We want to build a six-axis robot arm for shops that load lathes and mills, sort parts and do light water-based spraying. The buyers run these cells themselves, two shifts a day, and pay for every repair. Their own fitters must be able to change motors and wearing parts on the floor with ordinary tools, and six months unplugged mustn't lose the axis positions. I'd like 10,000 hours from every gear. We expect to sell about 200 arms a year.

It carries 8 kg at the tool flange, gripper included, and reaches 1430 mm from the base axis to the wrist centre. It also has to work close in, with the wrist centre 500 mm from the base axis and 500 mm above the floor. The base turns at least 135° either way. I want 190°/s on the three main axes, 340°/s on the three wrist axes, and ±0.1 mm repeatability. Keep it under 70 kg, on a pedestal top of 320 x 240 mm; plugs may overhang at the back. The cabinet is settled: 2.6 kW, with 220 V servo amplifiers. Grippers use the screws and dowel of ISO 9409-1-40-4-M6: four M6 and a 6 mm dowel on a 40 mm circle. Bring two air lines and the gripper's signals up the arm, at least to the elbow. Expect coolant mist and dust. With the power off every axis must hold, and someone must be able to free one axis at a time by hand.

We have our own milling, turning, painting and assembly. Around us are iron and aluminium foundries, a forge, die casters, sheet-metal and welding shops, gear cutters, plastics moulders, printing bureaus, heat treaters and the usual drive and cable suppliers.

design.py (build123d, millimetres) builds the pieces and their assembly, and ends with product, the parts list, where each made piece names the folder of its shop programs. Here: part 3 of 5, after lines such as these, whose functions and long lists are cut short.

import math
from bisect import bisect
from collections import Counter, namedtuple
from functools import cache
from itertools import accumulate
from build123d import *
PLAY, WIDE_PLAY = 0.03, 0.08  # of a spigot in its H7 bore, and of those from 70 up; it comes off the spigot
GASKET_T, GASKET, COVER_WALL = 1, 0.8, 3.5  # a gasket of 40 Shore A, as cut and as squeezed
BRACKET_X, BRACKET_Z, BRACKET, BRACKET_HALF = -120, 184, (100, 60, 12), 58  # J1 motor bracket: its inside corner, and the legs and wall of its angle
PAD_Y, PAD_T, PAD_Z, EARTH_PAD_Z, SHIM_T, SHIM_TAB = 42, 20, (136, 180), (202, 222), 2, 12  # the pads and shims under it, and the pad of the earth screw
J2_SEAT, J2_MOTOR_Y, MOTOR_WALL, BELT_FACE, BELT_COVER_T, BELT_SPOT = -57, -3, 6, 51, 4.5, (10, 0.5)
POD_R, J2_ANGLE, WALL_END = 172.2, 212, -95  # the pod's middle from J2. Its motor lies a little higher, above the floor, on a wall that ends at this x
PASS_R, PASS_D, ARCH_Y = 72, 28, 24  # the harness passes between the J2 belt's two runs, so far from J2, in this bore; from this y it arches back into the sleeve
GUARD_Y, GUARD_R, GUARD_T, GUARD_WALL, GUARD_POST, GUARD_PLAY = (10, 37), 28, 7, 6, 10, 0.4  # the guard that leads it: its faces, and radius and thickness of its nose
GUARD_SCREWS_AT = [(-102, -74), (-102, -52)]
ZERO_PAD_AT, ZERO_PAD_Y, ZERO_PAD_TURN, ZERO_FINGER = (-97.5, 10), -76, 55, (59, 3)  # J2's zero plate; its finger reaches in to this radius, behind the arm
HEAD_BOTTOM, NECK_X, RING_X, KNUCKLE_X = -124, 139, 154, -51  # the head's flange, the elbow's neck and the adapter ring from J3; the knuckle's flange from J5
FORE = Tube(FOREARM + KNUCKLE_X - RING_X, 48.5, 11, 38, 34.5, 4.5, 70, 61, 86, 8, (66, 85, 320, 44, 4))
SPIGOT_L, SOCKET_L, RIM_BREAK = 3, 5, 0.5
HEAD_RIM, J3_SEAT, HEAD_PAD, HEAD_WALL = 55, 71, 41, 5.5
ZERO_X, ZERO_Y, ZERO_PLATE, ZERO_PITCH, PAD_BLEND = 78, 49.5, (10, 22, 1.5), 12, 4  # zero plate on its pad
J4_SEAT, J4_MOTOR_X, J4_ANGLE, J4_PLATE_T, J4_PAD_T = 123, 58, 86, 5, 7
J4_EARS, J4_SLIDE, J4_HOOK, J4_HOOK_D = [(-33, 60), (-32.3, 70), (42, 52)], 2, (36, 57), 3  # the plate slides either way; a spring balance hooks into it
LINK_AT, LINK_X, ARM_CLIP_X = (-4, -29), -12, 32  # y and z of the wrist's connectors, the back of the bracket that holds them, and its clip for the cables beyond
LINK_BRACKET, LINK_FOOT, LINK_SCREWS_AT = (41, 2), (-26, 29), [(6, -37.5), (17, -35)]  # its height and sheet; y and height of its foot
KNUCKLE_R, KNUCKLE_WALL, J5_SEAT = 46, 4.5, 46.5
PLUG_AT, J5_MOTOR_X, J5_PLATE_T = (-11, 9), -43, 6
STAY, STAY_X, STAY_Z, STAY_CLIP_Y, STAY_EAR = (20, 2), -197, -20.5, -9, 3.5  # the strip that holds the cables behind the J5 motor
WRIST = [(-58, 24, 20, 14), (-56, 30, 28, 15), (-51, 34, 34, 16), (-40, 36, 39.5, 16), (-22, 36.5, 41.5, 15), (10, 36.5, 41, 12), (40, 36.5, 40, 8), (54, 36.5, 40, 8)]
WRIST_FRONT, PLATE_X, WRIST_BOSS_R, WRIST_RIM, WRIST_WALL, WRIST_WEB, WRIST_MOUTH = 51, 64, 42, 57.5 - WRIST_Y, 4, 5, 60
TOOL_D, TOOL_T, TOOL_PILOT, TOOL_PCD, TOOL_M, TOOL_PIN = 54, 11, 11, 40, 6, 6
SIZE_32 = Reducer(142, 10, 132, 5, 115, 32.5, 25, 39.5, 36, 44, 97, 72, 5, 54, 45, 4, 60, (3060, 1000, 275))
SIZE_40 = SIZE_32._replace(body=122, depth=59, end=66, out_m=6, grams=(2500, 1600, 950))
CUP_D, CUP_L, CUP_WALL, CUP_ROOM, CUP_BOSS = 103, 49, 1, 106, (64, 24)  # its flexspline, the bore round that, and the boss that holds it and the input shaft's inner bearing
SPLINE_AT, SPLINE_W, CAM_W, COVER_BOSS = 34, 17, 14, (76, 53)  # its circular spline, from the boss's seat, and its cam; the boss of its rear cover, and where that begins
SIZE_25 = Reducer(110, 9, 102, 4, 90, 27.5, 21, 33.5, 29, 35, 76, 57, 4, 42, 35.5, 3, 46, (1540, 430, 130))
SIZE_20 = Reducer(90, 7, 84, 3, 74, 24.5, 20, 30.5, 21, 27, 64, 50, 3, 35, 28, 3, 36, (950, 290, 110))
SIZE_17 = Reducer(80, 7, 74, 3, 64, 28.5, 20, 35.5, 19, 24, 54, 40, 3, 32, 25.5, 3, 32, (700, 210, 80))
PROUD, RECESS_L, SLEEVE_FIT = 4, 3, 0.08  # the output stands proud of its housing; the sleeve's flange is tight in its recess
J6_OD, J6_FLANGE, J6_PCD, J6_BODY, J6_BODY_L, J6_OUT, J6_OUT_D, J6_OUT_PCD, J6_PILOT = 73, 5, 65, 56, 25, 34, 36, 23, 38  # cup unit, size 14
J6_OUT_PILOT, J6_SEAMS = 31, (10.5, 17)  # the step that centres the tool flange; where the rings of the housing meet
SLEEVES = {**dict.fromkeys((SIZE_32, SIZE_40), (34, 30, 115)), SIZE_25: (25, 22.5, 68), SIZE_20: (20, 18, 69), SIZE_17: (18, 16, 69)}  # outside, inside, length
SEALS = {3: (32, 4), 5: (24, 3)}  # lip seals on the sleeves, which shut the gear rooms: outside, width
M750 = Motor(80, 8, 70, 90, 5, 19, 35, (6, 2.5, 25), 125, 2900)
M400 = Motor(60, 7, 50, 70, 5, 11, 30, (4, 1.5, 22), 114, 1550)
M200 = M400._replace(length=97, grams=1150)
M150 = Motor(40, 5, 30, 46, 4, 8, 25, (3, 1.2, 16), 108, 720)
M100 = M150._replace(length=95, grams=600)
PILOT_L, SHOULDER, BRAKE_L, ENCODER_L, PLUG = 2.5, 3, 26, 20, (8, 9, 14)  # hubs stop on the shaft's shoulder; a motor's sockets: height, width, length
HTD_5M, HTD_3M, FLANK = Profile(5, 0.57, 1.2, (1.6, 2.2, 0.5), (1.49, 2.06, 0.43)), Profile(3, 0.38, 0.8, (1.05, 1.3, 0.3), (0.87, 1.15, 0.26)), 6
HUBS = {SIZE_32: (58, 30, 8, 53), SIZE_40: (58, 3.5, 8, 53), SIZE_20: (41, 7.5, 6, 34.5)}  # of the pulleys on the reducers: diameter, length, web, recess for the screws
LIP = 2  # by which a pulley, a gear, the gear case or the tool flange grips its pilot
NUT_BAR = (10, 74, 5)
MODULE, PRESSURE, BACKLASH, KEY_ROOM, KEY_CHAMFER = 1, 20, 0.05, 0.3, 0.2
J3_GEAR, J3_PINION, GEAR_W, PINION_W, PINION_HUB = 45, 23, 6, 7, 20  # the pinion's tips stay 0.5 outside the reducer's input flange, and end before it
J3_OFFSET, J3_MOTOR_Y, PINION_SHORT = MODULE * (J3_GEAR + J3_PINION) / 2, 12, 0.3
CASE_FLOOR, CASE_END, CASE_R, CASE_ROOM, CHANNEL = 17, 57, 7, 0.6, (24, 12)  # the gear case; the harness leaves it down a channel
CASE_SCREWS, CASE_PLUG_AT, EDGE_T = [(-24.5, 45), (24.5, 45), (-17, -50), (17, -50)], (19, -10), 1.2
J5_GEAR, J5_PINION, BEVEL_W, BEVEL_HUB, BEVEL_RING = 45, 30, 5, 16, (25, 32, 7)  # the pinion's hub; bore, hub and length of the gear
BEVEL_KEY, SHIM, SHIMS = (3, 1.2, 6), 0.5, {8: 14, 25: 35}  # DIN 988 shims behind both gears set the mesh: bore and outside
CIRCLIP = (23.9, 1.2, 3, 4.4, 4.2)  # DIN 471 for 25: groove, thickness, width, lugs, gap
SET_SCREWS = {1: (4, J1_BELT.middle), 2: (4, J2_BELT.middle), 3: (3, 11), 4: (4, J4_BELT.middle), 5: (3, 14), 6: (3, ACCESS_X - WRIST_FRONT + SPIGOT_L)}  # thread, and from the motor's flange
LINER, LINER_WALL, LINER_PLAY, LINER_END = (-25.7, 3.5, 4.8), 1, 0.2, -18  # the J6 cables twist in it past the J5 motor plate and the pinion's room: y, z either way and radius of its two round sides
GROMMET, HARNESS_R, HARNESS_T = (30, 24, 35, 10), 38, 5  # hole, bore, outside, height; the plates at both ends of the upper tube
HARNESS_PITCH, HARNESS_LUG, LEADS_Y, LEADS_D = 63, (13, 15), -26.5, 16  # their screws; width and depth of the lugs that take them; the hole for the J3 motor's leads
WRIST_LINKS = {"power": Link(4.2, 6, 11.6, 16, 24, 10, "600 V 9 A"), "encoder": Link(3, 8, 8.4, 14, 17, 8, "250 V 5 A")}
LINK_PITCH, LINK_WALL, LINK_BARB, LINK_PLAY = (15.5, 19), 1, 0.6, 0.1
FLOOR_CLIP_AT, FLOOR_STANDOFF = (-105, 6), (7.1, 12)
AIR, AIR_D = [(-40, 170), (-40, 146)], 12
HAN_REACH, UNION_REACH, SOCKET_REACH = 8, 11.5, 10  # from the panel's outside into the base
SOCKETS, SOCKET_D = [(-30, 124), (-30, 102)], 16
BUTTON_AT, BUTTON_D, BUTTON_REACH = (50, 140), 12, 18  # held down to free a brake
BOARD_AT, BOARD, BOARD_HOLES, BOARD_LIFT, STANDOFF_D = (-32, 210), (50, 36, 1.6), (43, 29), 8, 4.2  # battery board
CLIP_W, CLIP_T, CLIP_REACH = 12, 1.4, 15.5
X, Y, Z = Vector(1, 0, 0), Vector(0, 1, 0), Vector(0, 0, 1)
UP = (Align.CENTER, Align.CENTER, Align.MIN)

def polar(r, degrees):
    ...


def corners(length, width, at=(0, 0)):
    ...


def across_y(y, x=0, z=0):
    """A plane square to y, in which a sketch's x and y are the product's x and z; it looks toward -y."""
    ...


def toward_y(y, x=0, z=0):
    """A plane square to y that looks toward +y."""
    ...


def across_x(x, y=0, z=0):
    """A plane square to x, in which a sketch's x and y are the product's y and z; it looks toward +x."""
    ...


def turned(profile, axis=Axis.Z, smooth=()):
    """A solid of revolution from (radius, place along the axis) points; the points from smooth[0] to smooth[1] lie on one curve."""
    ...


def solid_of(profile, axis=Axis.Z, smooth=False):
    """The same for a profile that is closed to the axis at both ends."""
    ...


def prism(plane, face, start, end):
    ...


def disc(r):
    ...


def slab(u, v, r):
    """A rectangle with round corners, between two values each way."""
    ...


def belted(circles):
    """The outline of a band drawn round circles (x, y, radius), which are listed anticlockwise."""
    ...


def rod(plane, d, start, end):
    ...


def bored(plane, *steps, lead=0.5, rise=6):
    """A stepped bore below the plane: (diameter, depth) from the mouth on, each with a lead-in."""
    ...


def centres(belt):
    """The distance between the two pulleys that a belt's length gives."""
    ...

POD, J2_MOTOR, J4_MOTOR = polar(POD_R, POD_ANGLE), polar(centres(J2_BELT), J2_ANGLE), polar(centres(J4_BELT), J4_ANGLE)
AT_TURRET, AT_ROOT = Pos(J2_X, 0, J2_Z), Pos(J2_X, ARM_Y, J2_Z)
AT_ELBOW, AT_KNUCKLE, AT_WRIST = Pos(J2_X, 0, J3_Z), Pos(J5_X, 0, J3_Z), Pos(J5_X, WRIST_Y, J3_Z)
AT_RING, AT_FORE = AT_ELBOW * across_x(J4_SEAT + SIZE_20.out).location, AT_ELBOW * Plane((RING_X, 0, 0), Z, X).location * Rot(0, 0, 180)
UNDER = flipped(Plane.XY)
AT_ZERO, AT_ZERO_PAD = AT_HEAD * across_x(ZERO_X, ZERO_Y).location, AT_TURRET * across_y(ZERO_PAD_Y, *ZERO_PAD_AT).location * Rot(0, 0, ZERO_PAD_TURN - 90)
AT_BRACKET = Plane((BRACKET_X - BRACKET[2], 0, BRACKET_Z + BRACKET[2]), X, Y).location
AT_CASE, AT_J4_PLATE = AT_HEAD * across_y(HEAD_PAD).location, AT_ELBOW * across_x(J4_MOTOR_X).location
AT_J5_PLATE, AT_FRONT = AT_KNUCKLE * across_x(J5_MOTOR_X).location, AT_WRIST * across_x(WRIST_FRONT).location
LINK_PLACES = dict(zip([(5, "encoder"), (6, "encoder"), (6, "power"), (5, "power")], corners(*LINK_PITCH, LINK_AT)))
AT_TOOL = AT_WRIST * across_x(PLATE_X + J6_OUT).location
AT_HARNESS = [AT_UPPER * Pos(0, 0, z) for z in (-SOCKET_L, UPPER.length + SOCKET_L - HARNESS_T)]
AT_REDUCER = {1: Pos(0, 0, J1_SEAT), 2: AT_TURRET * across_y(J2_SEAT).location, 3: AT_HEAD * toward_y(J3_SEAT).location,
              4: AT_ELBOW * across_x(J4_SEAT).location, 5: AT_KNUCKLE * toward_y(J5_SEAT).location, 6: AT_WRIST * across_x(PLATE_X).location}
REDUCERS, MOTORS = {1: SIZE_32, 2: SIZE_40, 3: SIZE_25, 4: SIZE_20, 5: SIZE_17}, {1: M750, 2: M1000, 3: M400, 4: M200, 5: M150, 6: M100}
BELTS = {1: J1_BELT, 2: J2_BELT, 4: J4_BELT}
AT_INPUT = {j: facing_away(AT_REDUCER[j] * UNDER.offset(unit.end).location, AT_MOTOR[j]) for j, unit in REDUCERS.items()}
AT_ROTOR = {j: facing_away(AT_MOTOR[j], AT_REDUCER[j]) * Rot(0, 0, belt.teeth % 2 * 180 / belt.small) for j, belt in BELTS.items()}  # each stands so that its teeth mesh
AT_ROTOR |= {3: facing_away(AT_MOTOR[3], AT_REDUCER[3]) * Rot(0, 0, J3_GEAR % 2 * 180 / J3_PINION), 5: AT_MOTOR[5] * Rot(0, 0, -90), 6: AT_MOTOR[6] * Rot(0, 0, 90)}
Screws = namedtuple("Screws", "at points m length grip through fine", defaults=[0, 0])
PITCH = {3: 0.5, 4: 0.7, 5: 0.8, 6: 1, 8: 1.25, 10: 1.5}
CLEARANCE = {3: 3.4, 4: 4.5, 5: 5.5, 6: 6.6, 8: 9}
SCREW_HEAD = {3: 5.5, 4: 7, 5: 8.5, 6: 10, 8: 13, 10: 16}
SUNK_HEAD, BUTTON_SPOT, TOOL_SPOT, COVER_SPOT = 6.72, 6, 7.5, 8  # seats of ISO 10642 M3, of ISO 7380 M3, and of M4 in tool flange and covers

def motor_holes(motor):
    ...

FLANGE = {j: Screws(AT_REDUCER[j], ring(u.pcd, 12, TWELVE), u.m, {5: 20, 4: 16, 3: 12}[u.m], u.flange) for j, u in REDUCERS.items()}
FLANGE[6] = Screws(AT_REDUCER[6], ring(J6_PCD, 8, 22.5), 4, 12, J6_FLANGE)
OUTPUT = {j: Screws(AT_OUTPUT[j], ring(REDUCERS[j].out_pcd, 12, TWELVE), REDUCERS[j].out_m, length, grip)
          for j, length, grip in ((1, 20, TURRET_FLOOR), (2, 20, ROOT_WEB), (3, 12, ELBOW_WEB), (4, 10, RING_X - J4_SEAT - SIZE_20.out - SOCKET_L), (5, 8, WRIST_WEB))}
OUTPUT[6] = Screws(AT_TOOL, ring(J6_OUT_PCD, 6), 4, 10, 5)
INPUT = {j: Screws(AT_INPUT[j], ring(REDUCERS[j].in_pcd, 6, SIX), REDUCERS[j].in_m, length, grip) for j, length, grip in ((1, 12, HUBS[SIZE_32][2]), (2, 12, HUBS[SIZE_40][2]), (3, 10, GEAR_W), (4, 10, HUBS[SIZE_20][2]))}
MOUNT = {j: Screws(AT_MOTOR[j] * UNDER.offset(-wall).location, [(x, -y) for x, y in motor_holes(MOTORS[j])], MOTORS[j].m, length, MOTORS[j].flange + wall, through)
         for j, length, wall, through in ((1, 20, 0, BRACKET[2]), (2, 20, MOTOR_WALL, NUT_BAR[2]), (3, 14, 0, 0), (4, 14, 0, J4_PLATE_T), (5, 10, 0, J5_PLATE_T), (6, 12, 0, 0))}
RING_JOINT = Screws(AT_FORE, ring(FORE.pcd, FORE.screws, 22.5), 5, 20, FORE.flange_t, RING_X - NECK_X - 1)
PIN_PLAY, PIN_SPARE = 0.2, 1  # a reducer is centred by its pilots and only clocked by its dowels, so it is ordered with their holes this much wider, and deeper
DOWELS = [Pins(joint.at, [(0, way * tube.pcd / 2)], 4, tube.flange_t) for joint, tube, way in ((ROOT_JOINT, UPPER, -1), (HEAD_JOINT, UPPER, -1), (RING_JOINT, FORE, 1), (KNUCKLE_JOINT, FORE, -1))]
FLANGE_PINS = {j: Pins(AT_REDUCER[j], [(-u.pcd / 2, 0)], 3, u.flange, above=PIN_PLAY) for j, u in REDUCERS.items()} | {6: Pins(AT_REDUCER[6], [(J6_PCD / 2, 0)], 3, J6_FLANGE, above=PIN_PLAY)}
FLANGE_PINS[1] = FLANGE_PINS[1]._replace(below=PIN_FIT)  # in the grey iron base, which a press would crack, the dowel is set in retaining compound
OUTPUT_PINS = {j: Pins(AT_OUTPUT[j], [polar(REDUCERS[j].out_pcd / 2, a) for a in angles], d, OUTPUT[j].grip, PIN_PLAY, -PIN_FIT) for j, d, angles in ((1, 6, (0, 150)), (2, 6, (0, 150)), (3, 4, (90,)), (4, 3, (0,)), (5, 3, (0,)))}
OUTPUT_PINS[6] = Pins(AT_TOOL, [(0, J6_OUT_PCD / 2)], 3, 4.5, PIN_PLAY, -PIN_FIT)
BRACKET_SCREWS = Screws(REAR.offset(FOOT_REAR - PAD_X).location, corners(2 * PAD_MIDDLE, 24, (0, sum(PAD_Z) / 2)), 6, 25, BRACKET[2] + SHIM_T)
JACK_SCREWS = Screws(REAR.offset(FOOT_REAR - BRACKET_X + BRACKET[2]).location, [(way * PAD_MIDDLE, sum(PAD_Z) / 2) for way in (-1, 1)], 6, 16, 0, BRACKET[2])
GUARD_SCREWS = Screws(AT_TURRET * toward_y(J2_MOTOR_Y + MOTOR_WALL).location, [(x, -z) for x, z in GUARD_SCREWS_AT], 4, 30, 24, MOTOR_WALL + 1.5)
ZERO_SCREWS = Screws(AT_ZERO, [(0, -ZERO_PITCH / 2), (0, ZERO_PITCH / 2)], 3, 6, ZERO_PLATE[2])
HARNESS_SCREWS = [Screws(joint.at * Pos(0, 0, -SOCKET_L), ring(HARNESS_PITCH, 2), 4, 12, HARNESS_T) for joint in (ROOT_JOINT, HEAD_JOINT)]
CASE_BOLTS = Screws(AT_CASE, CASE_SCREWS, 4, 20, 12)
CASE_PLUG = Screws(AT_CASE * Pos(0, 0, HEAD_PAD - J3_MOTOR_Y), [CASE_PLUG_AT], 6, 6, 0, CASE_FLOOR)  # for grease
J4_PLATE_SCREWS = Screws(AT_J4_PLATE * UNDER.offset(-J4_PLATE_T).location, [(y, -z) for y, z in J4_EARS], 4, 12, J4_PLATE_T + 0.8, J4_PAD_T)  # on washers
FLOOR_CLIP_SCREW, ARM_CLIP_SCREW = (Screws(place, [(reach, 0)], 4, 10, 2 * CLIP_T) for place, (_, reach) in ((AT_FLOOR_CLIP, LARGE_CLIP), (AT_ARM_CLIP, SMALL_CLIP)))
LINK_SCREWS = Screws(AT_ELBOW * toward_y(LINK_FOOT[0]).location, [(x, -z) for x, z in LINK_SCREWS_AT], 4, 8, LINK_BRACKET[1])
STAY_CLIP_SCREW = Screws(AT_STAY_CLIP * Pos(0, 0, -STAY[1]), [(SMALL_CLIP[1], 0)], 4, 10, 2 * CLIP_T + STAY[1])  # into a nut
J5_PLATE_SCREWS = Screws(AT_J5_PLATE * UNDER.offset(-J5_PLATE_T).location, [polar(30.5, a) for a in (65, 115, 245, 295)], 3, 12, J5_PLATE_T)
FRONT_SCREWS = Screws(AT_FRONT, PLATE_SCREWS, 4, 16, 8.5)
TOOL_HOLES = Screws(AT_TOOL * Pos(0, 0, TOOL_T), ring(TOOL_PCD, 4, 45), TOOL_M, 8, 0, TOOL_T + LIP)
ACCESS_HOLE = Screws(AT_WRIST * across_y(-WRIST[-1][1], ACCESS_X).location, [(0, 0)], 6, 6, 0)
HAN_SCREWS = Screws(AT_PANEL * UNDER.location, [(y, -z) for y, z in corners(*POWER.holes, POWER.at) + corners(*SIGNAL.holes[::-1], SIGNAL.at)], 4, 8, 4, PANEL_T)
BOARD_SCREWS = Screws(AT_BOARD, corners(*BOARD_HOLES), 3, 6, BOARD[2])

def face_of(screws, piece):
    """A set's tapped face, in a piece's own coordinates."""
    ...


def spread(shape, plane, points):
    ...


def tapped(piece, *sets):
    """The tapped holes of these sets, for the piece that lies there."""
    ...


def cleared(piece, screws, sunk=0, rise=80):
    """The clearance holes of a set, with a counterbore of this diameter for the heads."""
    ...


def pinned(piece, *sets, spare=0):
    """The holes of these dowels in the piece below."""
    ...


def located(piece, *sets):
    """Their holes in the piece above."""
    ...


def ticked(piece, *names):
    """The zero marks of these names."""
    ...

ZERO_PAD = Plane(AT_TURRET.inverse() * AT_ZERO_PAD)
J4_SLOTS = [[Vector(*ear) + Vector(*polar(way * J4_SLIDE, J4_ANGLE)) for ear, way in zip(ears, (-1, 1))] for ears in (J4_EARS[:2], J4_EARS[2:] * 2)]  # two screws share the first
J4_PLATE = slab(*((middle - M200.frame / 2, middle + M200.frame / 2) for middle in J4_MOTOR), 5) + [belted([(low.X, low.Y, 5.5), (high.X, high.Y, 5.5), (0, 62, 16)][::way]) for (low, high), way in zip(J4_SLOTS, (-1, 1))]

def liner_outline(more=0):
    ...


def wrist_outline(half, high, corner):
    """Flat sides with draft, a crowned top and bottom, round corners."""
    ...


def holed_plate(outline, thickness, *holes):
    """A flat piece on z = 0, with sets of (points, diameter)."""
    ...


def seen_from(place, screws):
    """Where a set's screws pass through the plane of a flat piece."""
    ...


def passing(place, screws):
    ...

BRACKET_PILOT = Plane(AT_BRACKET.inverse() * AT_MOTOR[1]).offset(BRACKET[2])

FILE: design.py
def make_motor_bracket():
    """Leads the J1 motor's heat into the base. From the hatch, two jack screws draw it back to tension the belt; then it is shimmed and screwed down."""
    top, leg, wall = BRACKET
    with BuildPart() as bracket:
        with BuildSketch():
            Rectangle(top, wall, align=Align.MIN)
            Rectangle(wall, leg, align=Align.MIN)
        extrude(amount=BRACKET_HALF, both=True)
        add([rod(BRACKET_PILOT, M750.pilot, -wall - 1, 1), *tapped(AT_BRACKET, MOUNT[1], JACK_SCREWS), *cleared(AT_BRACKET, BRACKET_SCREWS)], mode=Mode.SUBTRACT)
        chamfer(bracket.edges().filter_by(GeomType.CIRCLE).group_by(SortBy.RADIUS)[-1].sort_by(Axis.Y)[-1], 0.5)
    return bracket.part


def make_bracket_shim():
    """Slid up round the screws; it is chosen from sheets of 0.5 to 3.5."""
    half, lowest = (BRACKET_HALF - PAD_Y) / 2, min(z for _, z in BRACKET_SCREWS.points)
    return holed_plate(slab((-half, half), (PAD_Z[0] - SHIM_TAB, PAD_Z[1]), 2) - belted([(0, z, CLEARANCE[BRACKET_SCREWS.m] / 2) for z in (lowest, PAD_Z[1] + 5)]), SHIM_T)


PASS_AT = polar(PASS_R, J2_ANGLE)


def make_belt_guard():
    """Leads the harness between the J2 belt's runs and over the large pulley. It is screwed to the motor wall and its nose sits on the sleeve;
    it lies within the belt's loop, as the harness does both ways, so the belt comes off over both."""
    (back, top), (outside, inside, length), foot = GUARD_Y, SLEEVES[SIZE_40], J2_MOTOR_Y + MOTOR_WALL
    mouth, tube = J2_SEAT - SIZE_40.out + length + GUARD_PLAY, (*PASS_AT, PASS_D / 2 + GUARD_WALL)
    feet = [(*point, GUARD_POST / 2) for point in GUARD_SCREWS_AT]

    with BuildPart() as guard:
        add(prism(across_y(0), belted([tube, *((x, z, r + 1) for x, z, r in feet[::-1])]), -top, -back))
        add(prism(across_y(0), belted([(0, 0, GUARD_R), tube]), -top, GUARD_T - top))
        add(prism(across_y(0), belted(feet), -back, -foot))
        add([rod(toward_y(0, *PASS_AT), PASS_D, back, top), rod(toward_y(0), inside, 0, top), rod(toward_y(0), outside + 2 * GUARD_PLAY, 0, mouth)], mode=Mode.SUBTRACT)
        fillet([edge for edge in guard.edges().filter_by(GeomType.CIRCLE) if edge.is_closed and (abs(edge.arc_center.Y - top) < 0.1 or abs(edge.arc_center.Y - back) < 0.1)], 3)
        add(cleared(AT_TURRET, GUARD_SCREWS, 7.5), mode=Mode.SUBTRACT)
    return guard.part


NUT_PITCH = 2 * motor_holes(M750)[0][0]
NUT_HOLES = Screws(Pos(0, 0, NUT_BAR[2]), [(0, way * NUT_PITCH / 2) for way in (-1, 1)], M750.m, 0, 0, NUT_BAR[2])


def make_nut_bar():
    width, length, thickness = NUT_BAR
    return holed_plate(belted([(0, way * (length - width) / 2, width / 2) for way in (-1, 1)]), thickness, (NUT_HOLES.points, NUT_HOLES.m))


def make_harness_plate():
    """The lower one grips the whole bundle. The upper one grips the J3 motor's leads at the side, and lets the rest twist in a grommet."""
    return holed_plate(disc(HARNESS_R), HARNESS_T, ([(0, 0)], GROMMET[0]), ([(0, LEADS_Y)], LEADS_D), passing(AT_HARNESS[0], HARNESS_SCREWS[0]))


ZERO_OUTLINE = slab(*((-size / 2, size / 2) for size in ZERO_PLATE[:2]), 2)
FINGER_INDEX = [tuple(ZERO_PAD.to_local_coords(Vector(-r, ZERO_PAD_Y, 0)))[:2] for r in (ZERO_FINGER[0] + 8, ZERO_FINGER[0])]


def indexed(outline, index):
    """A zero plate with its engraved line."""
    start, end = (Vector(*point) for point in index)
    with BuildPart() as plate:
        add(holed_plate(outline, ZERO_PLATE[2], passing(AT_ZERO, ZERO_SCREWS)))
        with Locations(Plane((start + end) / 2 + Z * ZERO_PLATE[2], end - start, Z)):
            Box((end - start).length, 0.2, 0.6, mode=Mode.SUBTRACT)
    return plate.part


def make_zero_plate():
    """J3's, read against the mark in the elbow's lug."""
    return indexed(ZERO_OUTLINE, [(0, 0), (ZERO_PLATE[0] / 2, 0)])


def make_shoulder_zero_plate():
    """J2's, read against the mark in the arm root."""
    tip, half = ZERO_FINGER
    x, y, _ = ZERO_PAD.to_local_coords(Vector(-tip - half + 0.1, ZERO_PAD_Y, 0))
    return indexed(ZERO_OUTLINE + belted([(0, -2, 4.5), (x, y, half)]), FINGER_INDEX)


def make_j4_motor_plate():
    """It slides in its slots to tension the belt, whose lower end lies open beneath it."""
    slots = [belted([(end.X, end.Y, CLEARANCE[J4_PLATE_SCREWS.m] / 2) for end in ends]) for ends in J4_SLOTS]
    return holed_plate(J4_PLATE - slots, J4_PLATE_T, ([J4_MOTOR], M200.pilot + 0.2), ([J4_HOOK], J4_HOOK_D), (seen_from(AT_J4_PLATE, MOUNT[4]), M200.m))


def notch_outline(more=LINER_PLAY):
    """For the liner's collar."""
    y, z, r = LINER
    return slab((-FORE.spigot, y + r + more), (-z - r - more, z + r + more), r + more)


def make_cable_liner():
    """Its collar is shut in between the forearm's spigot and the floor of the knuckle's socket."""
    start, floor = KNUCKLE_X + SPIGOT_L + LINER_PLAY, J5_MOTOR_X + J5_PLATE_T
    with BuildPart() as liner:
        add(prism(across_x(0), notch_outline(0) & disc(FORE.spigot / 2 - LINER_PLAY), start, floor))
        add(prism(across_x(0), liner_outline(), floor, LINER_END))
        add(prism(across_x(0), liner_outline(-LINER_WALL), start, LINER_END), mode=Mode.SUBTRACT)
        fillet([edge for k in (0, -1) for edge in liner.faces().sort_by(Axis.X)[k].inner_wires()[0].edges()], 0.6)
    return liner.part


def make_j5_motor_plate():
    """It shuts the pinion's room; the stay lies in its step."""
    with BuildPart() as plate:
        add(holed_plate(disc((FORE.spigot - WIDE_PLAY) / 2) - notch_outline(), J5_PLATE_T, ([(0, 0)], M150.pilot), passing(AT_J5_PLATE, J5_PLATE_SCREWS), (seen_from(AT_J5_PLATE, MOUNT[5]), M150.m)))
        with Locations((0, STAY_Z + 0.5)):
            Box(FORE.spigot, FORE.spigot, STAY[1], align=(Align.CENTER, Align.MAX, Align.MIN), mode=Mode.SUBTRACT)
    return plate.part


STAY_HOLES = [point for point in seen_from(AT_J5_PLATE, J5_PLATE_SCREWS) if point[1] < 0]
STAY_END, STAY_FOOT = STAY_X - CLIP_W / 2, STAY_HOLES[0][1] - STAY_EAR


def make_cable_stay():
    """A strip under the J5 motor, with the clip that parts the twist of J4 from that of J5."""
    width, t = STAY
    with BuildPart() as stay:
        with BuildSketch(across_y(0)):
            Polygon((STAY_END, STAY_Z), (STAY_END, STAY_Z - t), (J5_MOTOR_X, STAY_Z - t), (J5_MOTOR_X, STAY_FOOT), (J5_MOTOR_X + t, STAY_FOOT), (J5_MOTOR_X + t, STAY_Z), align=None)
        extrude(amount=width / 2, both=True)
        fillet(stay.edges().filter_by(Axis.Y).group_by(Axis.X)[1].sort_by(Axis.Z)[-1], t)
        fillet(stay.edges().filter_by(Axis.Y).group_by(Axis.X)[-1].sort_by(Axis.Z)[-1], 2 * t)
        add(prism(across_x(J5_MOTOR_X), belted([(*hole, STAY_EAR) for hole in STAY_HOLES]), 0, t))
        add(cleared(AT_KNUCKLE, J5_PLATE_SCREWS) + cleared(AT_KNUCKLE, STAY_CLIP_SCREW), mode=Mode.SUBTRACT)
    return stay.part


LINK_Z, LINK_END = [LINK_AT[1] + way * LINK_BRACKET[0] / 2 for way in (-1, 1)], (ARM_CLIP_X + CLIP_W / 2 + 1, LINK_AT[0] + LINK_PITCH[0] + 2)  # the bracket's edges; where its foot and its flange end
LINK_WINDOWS = [corners(WRIST_LINKS[kind].thick + 2 * LINK_PLAY, WRIST_LINKS[kind].wide + 2 * LINK_PLAY, point) for (_, kind), point in LINK_PLACES.items()]
LINK_NOTCH = slab((LINK_X + 8, LINK_END[0] + 10), (LINK_Z[0] + LINK_FOOT[1], 10), 4)  # keeps the foot from the bundle that comes out of J3


def make_link_bracket():
    """The wrist's four sockets snap into its flange; its foot carries the clip in which the twist of J4 ends."""
    t, (x, y), floor = LINK_BRACKET[1], LINK_END, LINK_FOOT[0]
    with BuildPart() as bracket:
        with BuildSketch(Plane.XY.offset(LINK_Z[0])):
            Polygon((LINK_X, floor), (x, floor), (x, floor + t), (LINK_X + t, floor + t), (LINK_X + t, y), (LINK_X, y), align=None)
        extrude(amount=LINK_BRACKET[0])
        fillet(bracket.edges().filter_by(Axis.Z).group_by(Axis.X)[1].sort_by(Axis.Y)[0], t)
        fillet(bracket.edges().filter_by(Axis.Z).group_by(Axis.X)[0].sort_by(Axis.Y)[0], 2 * t)
        add([prism(across_x(LINK_X), Face(Wire.make_polygon(window)), 0, t) for window in LINK_WINDOWS], mode=Mode.SUBTRACT)
        add([prism(across_y(floor), LINK_NOTCH, -t, 0), *cleared(AT_ELBOW, LINK_SCREWS)], mode=Mode.SUBTRACT)
        add(spread(rod(Plane.XY, FLOOR_STANDOFF[0], -FLOOR_STANDOFF[1], 0), face_of(ARM_CLIP_SCREW, AT_ELBOW), ARM_CLIP_SCREW.points), mode=Mode.SUBTRACT)
    return bracket.part


def make_battery_board():
    """Joins each cell through a fuse and a diode to the encoders' backup line."""
    length, width, thickness = BOARD
    return holed_plate(slab((-length / 2, length / 2), (-width / 2, width / 2), 2), thickness, (BOARD_SCREWS.points, 3.2))


def sleeve_profile(unit):
    outside, inside, length, flange = SLEEVES[unit][0] / 2, SLEEVES[unit][1] / 2, SLEEVES[unit][2], (unit.recess + SLEEVE_FIT) / 2
    return [(inside + 1, 0), (flange, 0), (flange, 0.5 - RECESS_L), (flange - 0.5, -RECESS_L), (outside, -RECESS_L), (outside, 0.3 - length), (outside - 0.3, -length), (inside + 0.5, -length), (inside, 0.5 - length), (inside, -1)]


def sleeve(unit):
    """Keeps the harness off a reducer's spinning bore; its flange is pressed into the output, and the next link shuts it in."""
    with BuildPart() as part:
        add(turned(sleeve_profile(unit)))
    return part.part


def make_large_sleeve():
    return sleeve(SIZE_32)


def make_middle_sleeve():
    return sleeve(SIZE_25)


def make_forearm_sleeve():
    return sleeve(SIZE_20)


def make_small_sleeve():
    return sleeve(SIZE_17)


def pulley_radius(belt, teeth):
    return belt.pitch * teeth / (2 * math.pi) - belt.land


def groove_side(belt, teeth):
    """One side of the groove on +x: where its flank leaves the round bottom, where it meets the round tip, where that runs into the rim, and the tip's middle."""
    r, (bottom, deep, tip) = pulley_radius(belt, teeth), belt.groove
    centre, along, aside = Vector(r - deep + bottom, 0), Vector(*polar(1, FLANK)), Vector(*polar(1, FLANK + 90))
    start = centre + aside * (bottom + tip)
    corner = start + along * (math.sqrt(start.dot(along) ** 2 + (r - tip) ** 2 - start.length ** 2) - start.dot(along))
    return centre + aside * bottom, corner - aside * tip, corner.normalized() * r, corner


def toothed(belt, teeth):
    """A pulley's outline: round grooves whose flanks open outward and run over round tips into the rim."""
    r, side = pulley_radius(belt, teeth), groove_side(belt, teeth)[:3]
    other = [Vector(p.X, -p.Y) for p in side]
    groove = [Edge.make_three_point_arc(other[0], (r - belt.groove[1], 0), side[0]), Edge.make_three_point_arc(side[2], polar(r, 180 / teeth), other[2].rotate(Axis.Z, 360 / teeth))]
    for a, b, c in (side, other):
        groove += [Edge.make_line(a, b), Edge.make_tangent_arc(b, b - a, c)]
    return Face(Wire([edge.rotate(Axis.Z, k * 360 / teeth) for k in range(teeth) for edge in groove]))


def pulley_profile(belt, unit):
    hub, length, web, recess = HUBS[unit]
    r, end = pulley_radius(belt, belt.large), length + belt.face
    return [(unit.in_d / 2 + 0.3, -LIP), (hub / 2, -LIP), (hub / 2, length), (r, length), (r, end), (recess / 2, end), (recess / 2, web), (unit.bore / 2, web), (unit.bore / 2, 0), (unit.in_d / 2, 0), (unit.in_d / 2, 0.3 - LIP)]


def reducer_pulley(joint):
    belt, unit = BELTS[joint], REDUCERS[joint]
    profile, (_, start, web, recess) = pulley_profile(belt, unit), HUBS[unit]
    with BuildPart() as pulley:
        add(turned([*profile[:3], (profile[2][0], start + belt.face), *profile[5:]]))
        add(prism(Plane.XY, (toothed(belt, belt.large) - disc(recess / 2 + 1)).face(), start, start + belt.face))
        add(cleared(AT_INPUT[joint], INPUT[joint]), mode=Mode.SUBTRACT)
    return pulley.part


def make_large_pulley():
    return reducer_pulley(1)


def make_shoulder_pulley():
    return reducer_pulley(2)


def make_small_pulley():
    return reducer_pulley(4)


def tooth_gap(teeth, size=1):
    """The gap between two involute teeth, about its pitch point; x points outward."""
    pitch, angle = MODULE * teeth / 2, math.radians(PRESSURE)
    root, base = pitch - 1.25 * MODULE, pitch * math.cos(angle)

    def flank(r, inset=0):
        roll = math.acos(min(1, base / r))
        half = (MODULE * math.pi / 2 + BACKLASH) / (2 * pitch) + math.tan(roll) - roll - math.tan(angle) + angle - inset / r
        return Vector(r * math.cos(half) - pitch, r * math.sin(half)) * size

    side = [flank(root, 0.22 * MODULE), *(flank(root + MODULE * rise) for rise in (0.3, 0.8, 1.3, 1.9, 2.5))]
    other = [Vector(p.X, -p.Y) for p in side]
    return Wire([Edge.make_spline(side[1:]), Edge.make_line(side[-1], other[-1]), Edge.make_spline(other[:0:-1]), *Wire.make_polygon([other[1], other[0], side[0], side[1]], close=False).edges()])


def spur_gaps(teeth, start, end):
    gap = prism(Plane((MODULE * teeth / 2, 0, 0)), Face(tooth_gap(teeth)), start, end)
    return [gap.rotate(Axis.Z, (k + 0.5) * 360 / teeth) for k in range(teeth)]


def keyed_bore(motor, start, end):
    """The bore for a motor's shaft, with the way for its DIN 6885 key."""
    width, height, _ = motor.key
    return [rod(Plane.XY, motor.shaft, start, end), Solid.make_box(motor.shaft / 2 + height + KEY_ROOM, width, end - start, Plane((0, -width / 2, start)))]


def set_screw_hole(m, z):
    return rod(toward_y(0, z=z), m, 0, 40)


def gear_profile():
    tip, spigot, bore = MODULE * (J3_GEAR / 2 + 1), (SIZE_25.bore - PLAY) / 2, SLEEVES[SIZE_25][0] / 2 + 0.75
    return [(bore, -LIP), (spigot - 0.3, -LIP), (spigot, 0.3 - LIP), (spigot, 0), (tip - 0.3, 0), (tip, 0.3), (tip, GEAR_W - 0.3), (tip - 0.3, GEAR_W), (bore, GEAR_W)]


def make_j3_gear():
    with BuildPart() as gear:
        add(turned(gear_profile()))
        add(spur_gaps(J3_GEAR, -1, GEAR_W + 1) + cleared(AT_INPUT[3], INPUT[3]), mode=Mode.SUBTRACT)
    return gear.part


PINION_Z = J3_SEAT - SIZE_25.end - PINION_SHORT - PINION_W - J3_MOTOR_Y  # where its teeth begin, from the motor's flange


def pinion_profile():
    tip, hub, bore, start, end = MODULE * (J3_PINION / 2 + 1), PINION_HUB / 2, M400.shaft / 2, SHOULDER, PINION_Z + PINION_W
    return [(bore + 0.3, start), (hub, start), (hub, PINION_Z), (tip - 0.3, PINION_Z), (tip, PINION_Z + 0.3), (tip, end - 0.3), (tip - 0.3, end), (bore, end), (bore, start + 0.3)]


def make_j3_pinion():
    with BuildPart() as pinion:
        add(turned(pinion_profile()))
        add([*spur_gaps(J3_PINION, PINION_Z - 1, PINION_Z + PINION_W + 1), *keyed_bore(M400, 0, M400.shaft_l), set_screw_hole(*SET_SCREWS[3])], mode=Mode.SUBTRACT)
    return pinion.part


CASE_H, CASE_TOP = HEAD_PAD - J3_MOTOR_Y, J3_OFFSET + M400.frame / 2
CASE_OUTLINE = slab((-M400.frame / 2, M400.frame / 2), (-CASE_END, CASE_TOP), CASE_R)
CASE_LIP = J3_SEAT - SIZE_25.depth - GASKET - HEAD_PAD  # its spigot presses a gasket on the reducer's end
GEAR_ROOM, SHAFT_ROOM = MODULE * (J3_GEAR + 2) + 2 * CASE_ROOM, M400.shaft + 2 * M400.key[1] + 2
CASE_STEP = (CASE_END - 4, 16.5)  # clears the head's roof, and the bosses of its cover
GEAR_BORE = [(GEAR_ROOM, CASE_LIP + CASE_H - CASE_FLOOR), (SEALS[3][0], CASE_LIP + CASE_H - CASE_FLOOR + SEALS[3][1]), (SLEEVES[SIZE_25][0] + 1, CASE_LIP + CASE_H - CHANNEL[1])]
CASE_BORE = [(M400.pilot, PILOT_L + GASKET), (MODULE * (J3_PINION + 2) + 2 * CASE_ROOM, PINION_Z + PINION_W + 1)]
CHANNEL_OUTLINE = belted([(0, 0, CHANNEL[0] / 2), (0, -2 * CASE_END, CHANNEL[0] / 2)])


def make_gear_case():
    """Carries the J3 motor, and centres in the head's bore for the reducer. Two gaskets and a lip seal shut the spur pair in with its grease."""
    top = Plane.XY.offset(CASE_H)
    with BuildPart() as case:
        extrude(CASE_OUTLINE, CASE_H, Z)
        add(prism(Plane.XY, CASE_OUTLINE & disc((SIZE_25.body - WIDE_PLAY) / 2), -CASE_LIP, 0))
        add(Solid.make_box(80, 20, CASE_STEP[1], Plane((-40, CASE_STEP[0], 0))), mode=Mode.SUBTRACT)
        add([bored(UNDER.offset(CASE_LIP), *GEAR_BORE, lead=0.3), bored(Plane((0, J3_OFFSET, CASE_H)), *CASE_BORE)], mode=Mode.SUBTRACT)
        add([prism(top, CHANNEL_OUTLINE, -CHANNEL[1], 0), rod(Plane((0, J3_OFFSET, 0)), SHAFT_ROOM, -CASE_LIP, CASE_H)], mode=Mode.SUBTRACT)
        add(tapped(AT_CASE, MOUNT[3], CASE_PLUG) + cleared(AT_CASE, CASE_BOLTS, 8), mode=Mode.SUBTRACT)
    return case.part


def make_case_gasket():
    """Between the gear case and the reducer; like the pinion's, it is cut from self-adhesive sheet."""
    return holed_plate((CASE_OUTLINE & disc(SIZE_25.body / 2 - 0.5)) - belted([(0, 0, GEAR_ROOM / 2 + 0.5), (0, J3_OFFSET, SHAFT_ROOM / 2)]), GASKET_T)


def make_pinion_gasket():
    """Between the J3 motor's pilot and the gear case."""
    return holed_plate(disc(J3_OFFSET - CHANNEL[0] / 2 - 0.5), GASKET_T, ([(0, 0)], CASE_BORE[1][0] + 1))


def make_edge_guard():
    """Rounds the edge of the J3 motor's flange, past which the harness turns; the edge lies on x."""
    with BuildPart() as guard:
        with BuildSketch(across_x(0)):
            with Locations((EDGE_T, -EDGE_T)):
                Rectangle(M400.flange + EDGE_T, 4 + EDGE_T, align=(Align.MAX, Align.MIN))
            Rectangle(M400.flange, 4, align=(Align.MAX, Align.MIN), mode=Mode.SUBTRACT)
        extrude(amount=CHANNEL[0] / 2 - 3, both=True)
        fillet(guard.edges().filter_by(Axis.X).group_by(Axis.Z)[0].sort_by(Axis.Y)[-1], EDGE_T)
    return guard.part


def ring_profile():
    r, top, pilot, socket = FORE.flange_r, RING_X - J4_SEAT - SIZE_20.out, SIZE_20.out_d / 2, FORE.spigot / 2
    return [(pilot + 0.5, -SPIGOT_L), (r - 0.3, -SPIGOT_L), (r, 0.3 - SPIGOT_L), (r, top - 0.3), (r - 0.3, top), (socket + 0.5, top), (socket, top - 0.5), (socket, top - SOCKET_L),
            (12, top - SOCKET_L), (12, 0), (pilot, 0), (pilot, 0.5 - SPIGOT_L)]


def make_adapter_ring():
    """Between the J4 output and the forearm."""
    with BuildPart() as part:
        add(turned(ring_profile()))
        add([*tapped(AT_RING, RING_JOINT), *cleared(AT_RING, OUTPUT[4]), *pinned(AT_RING, DOWELS[2]), *located(AT_RING, OUTPUT_PINS[4]), *ticked(AT_RING, "ring")], mode=Mode.SUBTRACT)
    return part.part


FRONT_T, FRONT_OUTLINE = PLATE_X - WRIST_FRONT, wrist_outline(*WRIST[-1][1:])

FRONT_BORE, ACCESS_DEPTH = [(J6_PILOT, SPIGOT_L + 0.5), (M100.pilot, FRONT_T + SPIGOT_L + 1)], 30


def make_front_plate():
    """Carries the J6 motor behind and the J6 reducer in front, on one bore."""
    with BuildPart() as plate:
        extrude(FRONT_OUTLINE, FRONT_T, Z)
        add(solid_of([((WRIST_MOUTH - PLAY) / 2 - 0.5, -SPIGOT_L), ((WRIST_MOUTH - PLAY) / 2, 0.5 - SPIGOT_L), ((WRIST_MOUTH - PLAY) / 2, 0)]))
        add(bored(Plane.XY.offset(FRONT_T), *FRONT_BORE), mode=Mode.SUBTRACT)
        add([*tapped(AT_FRONT, FLANGE[6], MOUNT[6], ACCESS_HOLE), rod(face_of(ACCESS_HOLE, AT_FRONT), ACCESS_HOLE.m - PITCH[ACCESS_HOLE.m], -ACCESS_DEPTH, 0), *cleared(AT_FRONT, FRONT_SCREWS, 8)], mode=Mode.SUBTRACT)
        add(pinned(AT_FRONT, FLANGE_PINS[6]) + ticked(AT_FRONT, "plate"), mode=Mode.SUBTRACT)
    return plate.part


def flange_profile():
    r, pilot, bore = TOOL_D / 2, J6_OUT_PILOT / 2, TOOL_PILOT / 2
    return [(pilot + 0.3, -LIP), (r - 0.5, -LIP), (r, 0.5 - LIP), (r, TOOL_T - 0.5), (r - 0.5, TOOL_T), (bore + 0.5, TOOL_T), (bore, TOOL_T - 0.5), (bore, 0), (pilot, 0), (pilot, 0.3 - LIP)]


def make_tool_flange():
    with BuildPart() as flange:
        add(turned(flange_profile()))
        add(tapped(AT_TOOL, TOOL_HOLES) + cleared(AT_TOOL, OUTPUT[6], TOOL_SPOT) + located(AT_TOOL, OUTPUT_PINS[6]) + ticked(AT_TOOL, "flange"), mode=Mode.SUBTRACT)
        with Locations((TOOL_PCD / 2, 0, TOOL_T)):
            Hole(TOOL_PIN / 2)
    return flange.part


# ---------------------------------------------------------------- bought units
def thread_depth(screws):
    """A reducer's threads are 1.5 diameters deep, and 4.5 in its input shaft."""
    return 4.5 if any(screws is inputs for inputs in INPUT.values()) else 1.5 * screws.m


def blind(piece, screws):
    """The tapped holes that a bought unit has for a set of screws."""
    return spread(rod(Plane.XY, screws.m, -thread_depth(screws), 0), face_of(screws, piece), screws.points)


def threads(piece, screws):
    """The same holes, as they are listed."""
    ends = [[list(face_of(screws, piece).from_local_coords((*p, z))) for z in (0, -thread_depth(screws))] for p in screws.points]
    return [{"male": False, "d": screws.m, "pitch": PITCH[screws.m], "from": a, "to": b} for a, b in ends]


def reducer(joint):
    """A hollow strain wave unit: housing with the outer race, output with the flexspline, and input shaft with the wave generator."""
    u, gap = REDUCERS[joint], 0.05
    body, out, shaft, top = (u.body - PLAY) / 2, (u.out_d - PLAY) / 2, u.shaft / 2, u.out - RECESS_L - 4
    with BuildPart() as housing:
        add(turned([(shaft + gap, -u.depth), (body - 0.8, -u.depth), (body, 0.8 - u.depth), (body, 0), (u.od / 2, 0), (u.od / 2, u.flange), (body, u.flange), (body, u.out - PROUD), (out + gap, u.out - PROUD), (out + gap, 2), (shaft + gap, 2)]))
        add(cleared(AT_REDUCER[joint], FLANGE[joint]) + located(AT_REDUCER[joint], FLANGE_PINS[joint]), mode=Mode.SUBTRACT)
    with BuildPart() as output:
        add(turned([(shaft + gap, 2 + gap), (out, 2 + gap), (out, u.out - 0.5), (out - 0.5, u.out), (u.recess / 2, u.out), (u.recess / 2, u.out - RECESS_L), (u.bore / 2, u.out - RECESS_L), (u.bore / 2, top + gap), (shaft + gap, top + gap)]))
        add(blind(AT_REDUCER[joint], OUTPUT[joint]) + pinned(AT_REDUCER[joint], OUTPUT_PINS[joint], spare=PIN_SPARE), mode=Mode.SUBTRACT)
    if joint not in INPUT:
        return housing.part, output.part, make_keyed_input()
    with BuildPart() as shaft_in:
        collar, flange = u.end - u.depth - 0.3, (u.in_d - PLAY) / 2
        add(turned([(u.bore / 2, 0), (flange - 0.3, 0), (flange, -0.3), (flange, -collar), (shaft, -collar), (shaft, -u.end - top), (u.bore / 2, -u.end - top)]))
        add(blind(AT_INPUT[joint], INPUT[joint]), mode=Mode.SUBTRACT)
    return housing.part, output.part, shaft_in.part


def shoulder_reducer():
    """The size 40 unit of J2: housing with the circular spline, output with the cup, and input shaft with the cam."""
    u, gap, seat = SIZE_40, 0.05, 2
    body, nose, out, shaft, cup, room = (u.body - PLAY) / 2, (SIZE_32.body - PLAY) / 2, (u.out_d - PLAY) / 2, u.shaft / 2, CUP_D / 2, CUP_ROOM / 2
    (boss, boss_l), (cover, cover_at), spline, rim = CUP_BOSS, COVER_BOSS, seat - SPLINE_AT, seat - CUP_L
    tip, collar = seat - boss_l / 2, u.end - u.depth - 0.3
    with BuildPart() as housing:
        add(turned([(shaft + gap, -u.depth), (cover / 2, -u.depth), (cover / 2, -cover_at), (body - 2, -cover_at), (body, 2 - cover_at), (body, 0), (u.od / 2, 0), (u.od / 2, u.flange), (nose, u.flange), (nose, u.out - PROUD),
                    (out + gap, u.out - PROUD), (out + gap, seat), (room, seat), (room, spline), (cup + gap, spline), (cup + gap, spline - SPLINE_W), (shaft + gap, spline - SPLINE_W)]))
        add(cleared(AT_REDUCER[2], FLANGE[2]) + located(AT_REDUCER[2], FLANGE_PINS[2]), mode=Mode.SUBTRACT)
    with BuildPart() as output:
        add(turned([(u.bore / 2, tip + gap), (shaft + gap, tip + gap), (shaft + gap, seat - boss_l), (boss / 2, seat - boss_l), (boss / 2, seat), (out, seat), (out, u.out - 0.5), (out - 0.5, u.out),
                    (u.recess / 2, u.out), (u.recess / 2, u.out - RECESS_L), (u.bore / 2, u.out - RECESS_L)]))
        add(turned([(boss / 2, 0), (boss / 2, -CUP_WALL), (cup - CUP_WALL, -CUP_WALL), (cup - CUP_WALL, rim), (cup, rim), (cup, 0)]))
        add(blind(AT_REDUCER[2], OUTPUT[2]) + pinned(AT_REDUCER[2], OUTPUT_PINS[2], spare=PIN_SPARE), mode=Mode.SUBTRACT)
    with BuildPart() as shaft_in:
        flange = (u.in_d - PLAY) / 2
        add(turned([(u.bore / 2, 0), (flange - 0.3, 0), (flange, -0.3), (flange, -collar), (shaft, -collar), (shaft, -u.end - tip), (u.bore / 2, -u.end - tip)]))
        add(prism(UNDER.offset(u.end), disc(cup - CUP_WALL - gap) - disc(shaft), rim, rim + CAM_W))
        add(blind(AT_INPUT[2], INPUT[2]), mode=Mode.SUBTRACT)
    return housing.part, output.part, shaft_in.part


BEVEL_SEAT = SIZE_17.end - SIZE_17.depth - 0.5  # the shoulder of J5's input shaft, from the place of the input face
BEVEL_BACK, BEVEL_FRONT = SHIM - BEVEL_SEAT, SHIM - BEVEL_SEAT + BEVEL_RING[2]


def parallel_key(width, height, length):
    """DIN 6885 A; it stands so high above z = 0."""
    with BuildPart() as key:
        with BuildSketch(Plane.XY.offset(height)):
            SlotOverall(length, width - 0.02)
        extrude(amount=-width)
    return key.part


def make_key(width, length):
    """A loose DIN 6885 A key of square section, on the floor of its keyway."""
    with BuildPart() as key:
        with BuildSketch():
            SlotOverall(length, width)
        extrude(amount=width)
        chamfer(key.faces().sort_by(Axis.Z)[0].edges() + key.faces().sort_by(Axis.Z)[-1].edges(), KEY_CHAMFER)
    return key.part


def key_seat(motor):
    return Plane((motor.shaft / 2, 0, motor.shaft_l - 1 - motor.key[2] / 2), Z, X).location


GEAR_KEY_SEAT = Plane((BEVEL_RING[0] / 2, 0, (BEVEL_BACK + BEVEL_FRONT) / 2), Z, X).location


def make_keyed_input():
    """The J5 unit is ordered with the plain hollow input shaft, which has shoulder, keyway and circlip groove for the bevel gear."""
    u, r, (groove, t, *_) = SIZE_17, BEVEL_RING[0] / 2 - 0.005, CIRCLIP
    ring_z, top = BEVEL_FRONT + SHIM, -u.end - u.out + RECESS_L + 4
    with BuildPart() as shaft:
        add(turned([(u.bore / 2, ring_z + 3), (r - 0.4, ring_z + 3), (r, ring_z + 2.6), (r, ring_z + t), (groove / 2, ring_z + t), (groove / 2, ring_z - 0.1), (r, ring_z - 0.1), (r, -BEVEL_SEAT),
                    (r + 2, -BEVEL_SEAT), (r + 2, -BEVEL_SEAT - 0.3), (u.shaft / 2, -BEVEL_SEAT - 0.3), (u.shaft / 2, top), (u.bore / 2, top)]))
        add(GEAR_KEY_SEAT * parallel_key(*BEVEL_KEY), mode=Mode.SUBTRACT)
    return shaft.part


def make_circlip():
    groove, t, width, lug, gap = CIRCLIP
    with BuildPart() as clip:
        with BuildSketch():
            with Locations((0.2 * width, 0)):
                Circle(groove / 2 + 0.8 * width)
            Rectangle(groove, 3 * gap, align=(Align.MAX, Align.CENTER))
            Circle(groove / 2 + lug, mode=Mode.INTERSECT)
            Circle(groove / 2, mode=Mode.SUBTRACT)
            Rectangle(groove, gap, align=(Align.MAX, Align.CENTER), mode=Mode.SUBTRACT)
        extrude(amount=t)
    return clip.part


def lip_seal(joint):
    """Its lip lies on the sleeve, open toward the grease."""
    (outside, width), r = SEALS[joint], SLEEVES[REDUCERS[joint]][0] / 2
    with BuildPart() as seal:
        add(turned([(outside / 2 + 0.05, 0), (outside / 2 + 0.05, width), (r + 0.5, width), (r - 0.05, 0.8), (r + 0.6, 0.3), (r + 1.3, width - 1), (outside / 2 - 0.8, width - 1), (outside / 2 - 0.8, 0)]))
    return seal.part


def make_seal_band():
    """The dark band that closes the crossed roller bearing of J1 and of J2."""
    with BuildPart() as band_:
        with BuildSketch(Plane.XY.offset(SIZE_32.flange)):
            Circle(SIZE_32.body / 2 + 3)
            Circle((SIZE_32.body - PLAY) / 2, mode=Mode.SUBTRACT)
        extrude(amount=5)
    return band_.part


def cup_reducer():
    """The size 14 unit of J6; its wave generator sits on the motor's shaft."""
    out, step, pilot, cam = (J6_OUT_D - PLAY) / 2, (J6_OUT_PILOT - PLAY) / 2, (J6_PILOT - PLAY) / 2, 16
    with BuildPart() as housing:
        add(turned([(cam + 0.5, -SPIGOT_L), (pilot - 0.5, -SPIGOT_L), (pilot, 0.5 - SPIGOT_L), (pilot, 0), (J6_OD / 2, 0), (J6_OD / 2, J6_FLANGE), (J6_BODY / 2, J6_FLANGE), (J6_BODY / 2, J6_BODY_L - 1), (J6_BODY / 2 - 1, J6_BODY_L),
                    (out + 2.5, J6_BODY_L), (out + 2.5, J6_OUT - PROUD), (out + 0.05, J6_OUT - PROUD), (out + 0.05, 11), (cam + 0.5, 11)]))
        with Locations((0, 0, J6_BODY_L)), PolarLocations(24, 16):  # the heads of the screws that hold it together
            Cylinder(2.25, 3, align=UP)
        with PolarLocations(J6_PCD / 2, 8):
            Cylinder((FLANGE_PINS[6].d + PIN_PLAY) / 2, J6_FLANGE, align=UP, mode=Mode.SUBTRACT)
        add([turned([(J6_BODY / 2 - 0.4, z), (J6_BODY / 2 + 0.4, z - 0.8), (J6_BODY / 2 + 0.4, z + 0.8)]) for z in J6_SEAMS], mode=Mode.SUBTRACT)
        add(cleared(AT_REDUCER[6], FLANGE[6]), mode=Mode.SUBTRACT)
    with BuildPart() as output:
        add(solid_of([(cam + 0.05, 11.05), (cam + 0.05, 3), (cam + 0.45, 3), (cam + 0.45, 11.05), (out, 11.05), (out, J6_OUT - LIP - 1), (step, J6_OUT - LIP - 1), (step, J6_OUT - 0.5), (step - 0.5, J6_OUT)]))  # with its flexspline
        add(blind(AT_REDUCER[6], OUTPUT[6]) + pinned(AT_REDUCER[6], OUTPUT_PINS[6], spare=PIN_SPARE), mode=Mode.SUBTRACT)
    with BuildPart() as generator:
        add(solid_of([(7, SHOULDER), (7, 19), (cam, 19), (cam, 26)]))
        add([*keyed_bore(M100, 0, 27), set_screw_hole(*SET_SCREWS[6])], mode=Mode.SUBTRACT)
    return housing.part, output.part, generator.part


def octagon(half, diagonal):
    edge = diagonal * math.sqrt(2) - half
    return Face(Wire.make_polygon([Vector(half, way * edge).rotate(Axis.Z, turn) for turn in range(0, 360, 90) for way in (-1, 1)]))


def plug_at(motor, encoder):
    """The middle of a motor's power socket or encoder socket."""
    return Vector(motor.frame / 2 - 1 + PLUG[0] / 2, (PLUG[1] + 1) / 2 * (1 if encoder else -1), ENCODER_L / 2 - motor.length if encoder else ENCODER_L + BRAKE_L / 2 - motor.length)


def servo(motor):
    """An AC servo motor: wound stator in its frame, magnet rotor with the keyed shaft, brake, and encoder."""
    m, gap = motor, 0.05
    body, brake_z, encoder_z = octagon(m.frame / 2 - 1, (m.pcd - SCREW_HEAD[m.m] - 1) / 2), ENCODER_L + BRAKE_L - m.length, ENCODER_L - m.length
    magnets = 0.55 * m.frame, brake_z + 8, -m.flange - 4
    with BuildPart() as stator:
        add([prism(Plane.XY, octagon(m.frame / 2, m.pcd / 2 + m.m), -m.flange, 0), prism(Plane.XY, body, brake_z, -m.flange)])
        add(solid_of([((m.pilot - PLAY) / 2, 0), ((m.pilot - PLAY) / 2, PILOT_L - 0.5), (m.pilot / 2 - 0.5, PILOT_L)]))
        add([rod(Plane.XY, m.shaft + gap, brake_z, PILOT_L), rod(Plane.XY, m.shaft + 4 + gap, magnets[2], PILOT_L), rod(Plane.XY, magnets[0] + 1, magnets[1] - gap, magnets[2] + gap), *spread(rod(Plane.XY, CLEARANCE[m.m], -m.flange, 0), Plane.XY, motor_holes(m))], mode=Mode.SUBTRACT)
    with BuildPart() as rotor:
        add(solid_of([((m.shaft - 0.01) / 2, 8 - m.length), ((m.shaft - 0.01) / 2, m.shaft_l - 0.5), (m.shaft / 2 - 0.5, m.shaft_l)]))
        add([rod(Plane.XY, *magnets), rod(Plane.XY, m.shaft + 4, magnets[2], SHOULDER)])
        add(key_seat(m) * parallel_key(*m.key), mode=Mode.SUBTRACT if m == MOTORS[5] else Mode.ADD)  # J5's key goes in after a shim
    with BuildPart() as brake:
        add(prism(Plane.XY, body, encoder_z, brake_z))
        with Locations(plug_at(m, False)):
            Box(*PLUG)
        add(rod(Plane.XY, m.shaft + gap, encoder_z, brake_z), mode=Mode.SUBTRACT)
    with BuildPart() as encoder:
        add(solid_of([(0.44 * m.frame - 3, -m.length), (0.44 * m.frame, 3 - m.length), (0.44 * m.frame, encoder_z)]))
        with Locations(plug_at(m, True) - X * 3):
            Box(PLUG[0] + 6, *PLUG[1:])
        add(rod(Plane.XY, m.shaft + gap, 7 - m.length, encoder_z), mode=Mode.SUBTRACT)
    return stator.part, rotor.part, brake.part, encoder.part


def motor_pulley(joint):
    belt, motor = BELTS[joint], MOTORS[joint]
    start, end = belt.middle - belt.face / 2, belt.middle + belt.face / 2
    rim, hub = pulley_radius(belt, belt.small) + belt.land + belt.back, motor.shaft / 2 + motor.key[1] + 3
    with BuildPart() as pulley:
        add([solid_of([(hub, SHOULDER), (hub, start - 1), (rim, start - 1), (rim, start)]), prism(Plane.XY, toothed(belt, belt.small), start, end), rod(Plane.XY, 2 * rim, end, end + 1)])
        add([*keyed_bore(motor, 0, end + 1), set_screw_hole(*SET_SCREWS[joint])], mode=Mode.SUBTRACT)
    return pulley.part


def timing_belt(joint):
    """Round the reducer's pulley at the origin and the motor's on -x; a tooth lies on +x."""
    belt = BELTS[joint]
    loop = lambda out: belted([(x, 0, pulley_radius(belt, teeth) + belt.land + out) for x, teeth in ((0, belt.large), (-centres(belt), belt.small))])
    line, (r, height, root) = loop(0).outer_wire(), belt.tooth
    start = line.param_at_point((pulley_radius(belt, belt.large) + belt.land, 0))
    side = [Vector(belt.land + height - r, r), Vector(belt.land + root - 0.1, r), Vector(belt.land - 0.1, r + root)]  # the root's fillet runs out in the land
    other = [Vector(p.X, -p.Y) for p in side]
    flanks = [edge for a, b, c in (side, other) for edge in (Edge.make_line(a, b), Edge.make_tangent_arc(b, b - a, c))]
    tooth = Face(Wire([Edge.make_three_point_arc(other[0], (belt.land + height, 0), side[0]), *flanks, *Wire.make_polygon([side[2], side[2] - X * 0.3, other[2] - X * 0.3, other[2]], close=False).edges()]))
    with BuildPart() as part:
        with BuildSketch(Plane.XY.offset(-belt.width / 2)):
            add(loop(belt.back))
            add(loop(-belt.land), mode=Mode.SUBTRACT)
            spots = [(start + k / belt.teeth) % 1 for k in range(belt.teeth)]
            add([Plane(line @ s, Z.cross(line % s), Z) * tooth for s in spots])
        extrude(amount=belt.width)
    return part.part


def bevel_gear(teeth, mate, back):
    """Straight bevel teeth that point to the origin from below, on a blank whose back runs through these (radius, z) points."""
    cone, length = math.atan2(teeth, mate), MODULE * math.hypot(teeth, mate) / 2
    along, outward = Vector(math.sin(cone), 0, -math.cos(cone)), Vector(math.cos(cone), 0, math.sin(cone))
    inner = 1 - BEVEL_W / length
    rim = [(along * length + outward * MODULE * rise) * size for rise, size in ((-2, 1), (1, 1), (1, inner), (-1.6, inner))]
    gap = Solid.make_loft([Plane(along * length * size, outward, along) * tooth_gap(teeth / math.cos(cone), size) for size in (1.03, inner - 0.03)], ruled=True)
    with BuildPart() as gear:
        add(turned([(p.X, p.Z) for p in rim] + back(rim[-1], rim[0])))
        add([gap.rotate(Axis.Z, (k + 0.5) * 360 / teeth) for k in range(teeth)], mode=Mode.SUBTRACT)
    return gear.part


AT_BEVEL_GEAR, AT_BEVEL_PINION = AT_INPUT[5] * Pos(0, 0, J5_SEAT - SIZE_17.end), AT_ROTOR[5] * Pos(0, 0, -J5_MOTOR_X)


def make_bevel_gear():
    """A plain stock gear, bored and keywayed by its maker."""
    (bore, hub, _), (key_w, key_h, _), apex = BEVEL_RING, BEVEL_KEY, J5_SEAT - SIZE_17.end
    back, front = BEVEL_BACK - apex, BEVEL_FRONT - apex
    with BuildPart() as gear:
        add(bevel_gear(J5_GEAR, J5_PINION, lambda toe, heel: [(hub / 2, toe.Z), (hub / 2, front), (bore / 2, front), (bore / 2, back), (heel.X - 0.5, back)]))
        add(Solid.make_box(bore / 2 + key_h + KEY_ROOM, key_w, front - back, Plane((0, -key_w / 2, back))), mode=Mode.SUBTRACT)
    return gear.part


def make_bevel_pinion():
    hub, start = BEVEL_HUB / 2, J5_MOTOR_X + SHOULDER + SHIM
    with BuildPart() as pinion:
        add(bevel_gear(J5_PINION, J5_GEAR, lambda toe, heel: [(0, toe.Z), (0, start), (hub, start), (hub, heel.Z)]))
        add([Pos(0, 0, J5_MOTOR_X) * hole for hole in (*keyed_bore(M150, 0, 30), set_screw_hole(*SET_SCREWS[5]))], mode=Mode.SUBTRACT)
    return pinion.part


def heavy_connector(han):
    """Bulkhead housing on the panel's outside, and its insert, which unlatches and comes out to the rear with its cables."""
    (length, width, height), body = han.size, (han.cut[0] - 6, han.cut[1] - 5)
    with BuildPart() as housing:
        add(holed_plate(slab((-length / 2, length / 2), (-width / 2, width / 2), 4), HAN_SCREWS.grip, (corners(*han.holes), CLEARANCE[4])))
        with BuildSketch():
            RectangleRounded(length - 20, width, 4)
        extrude(amount=height)
        with BuildSketch(Plane.XY.offset(height)):
            RectangleRounded(length - 27, width - 7, 2)
        extrude(amount=-12, mode=Mode.SUBTRACT)
        with Locations(*((way * (length / 2 - 24.5), 0, height - 12) for way in (-1, 1))):  # pivots of the levers that lock the hood
            Cylinder(3, width + 7, rotation=(90, 0, 0))
        with Locations(*((way * (length / 2 - 6.5), 0, height - 5) for way in (-1, 1))):  # their grips
            Box(8, 20, 10)
        Box(body[0] + 0.1, body[1] + 0.1, height, align=UP, mode=Mode.SUBTRACT)
    with BuildPart() as insert:
        with Locations((0, 0, -HAN_REACH)):
            Box(*body, HAN_REACH + height - 5, align=UP)
    return housing.part, insert.part


def make_release_button():
    with BuildPart() as button:
        add(solid_of([(4.5, -BUTTON_REACH), (4.5, -12), (BUTTON_D / 2, -12), (BUTTON_D / 2, 0), (7, 0), (7, 1), (6, 1.5), (4.2, 1.5), (4.2, 2)]))
    return button.part


def make_air_union():
    """Push-in bulkhead union for 4 mm tube, on the panel's outside."""
    with BuildPart() as union:
        add(turned([(2, -UNION_REACH), (4.5, -UNION_REACH), (4.5, -9), (AIR_D / 2, -9), (AIR_D / 2, 18), (4, 18), (4, 22), (7, 22), (7, 25), (2, 25)]))
        with BuildSketch():
            RegularPolygon(7.5, 6, major_radius=False)
            Circle(2, mode=Mode.SUBTRACT)
        extrude(amount=5)
    return union.part


def make_signal_socket():
    """M12 panel socket with its dust cap, on the panel's outside."""
    with BuildPart() as socket:
        add(solid_of([(SOCKET_D / 2, -SOCKET_REACH), (SOCKET_D / 2, 3), (7, 3), (7, 17), (7.5, 17), (7.5, 23), (6.5, 24)]))
        with BuildSketch():
            RegularPolygon(9, 6, major_radius=False)
        extrude(amount=3)
    return socket.part
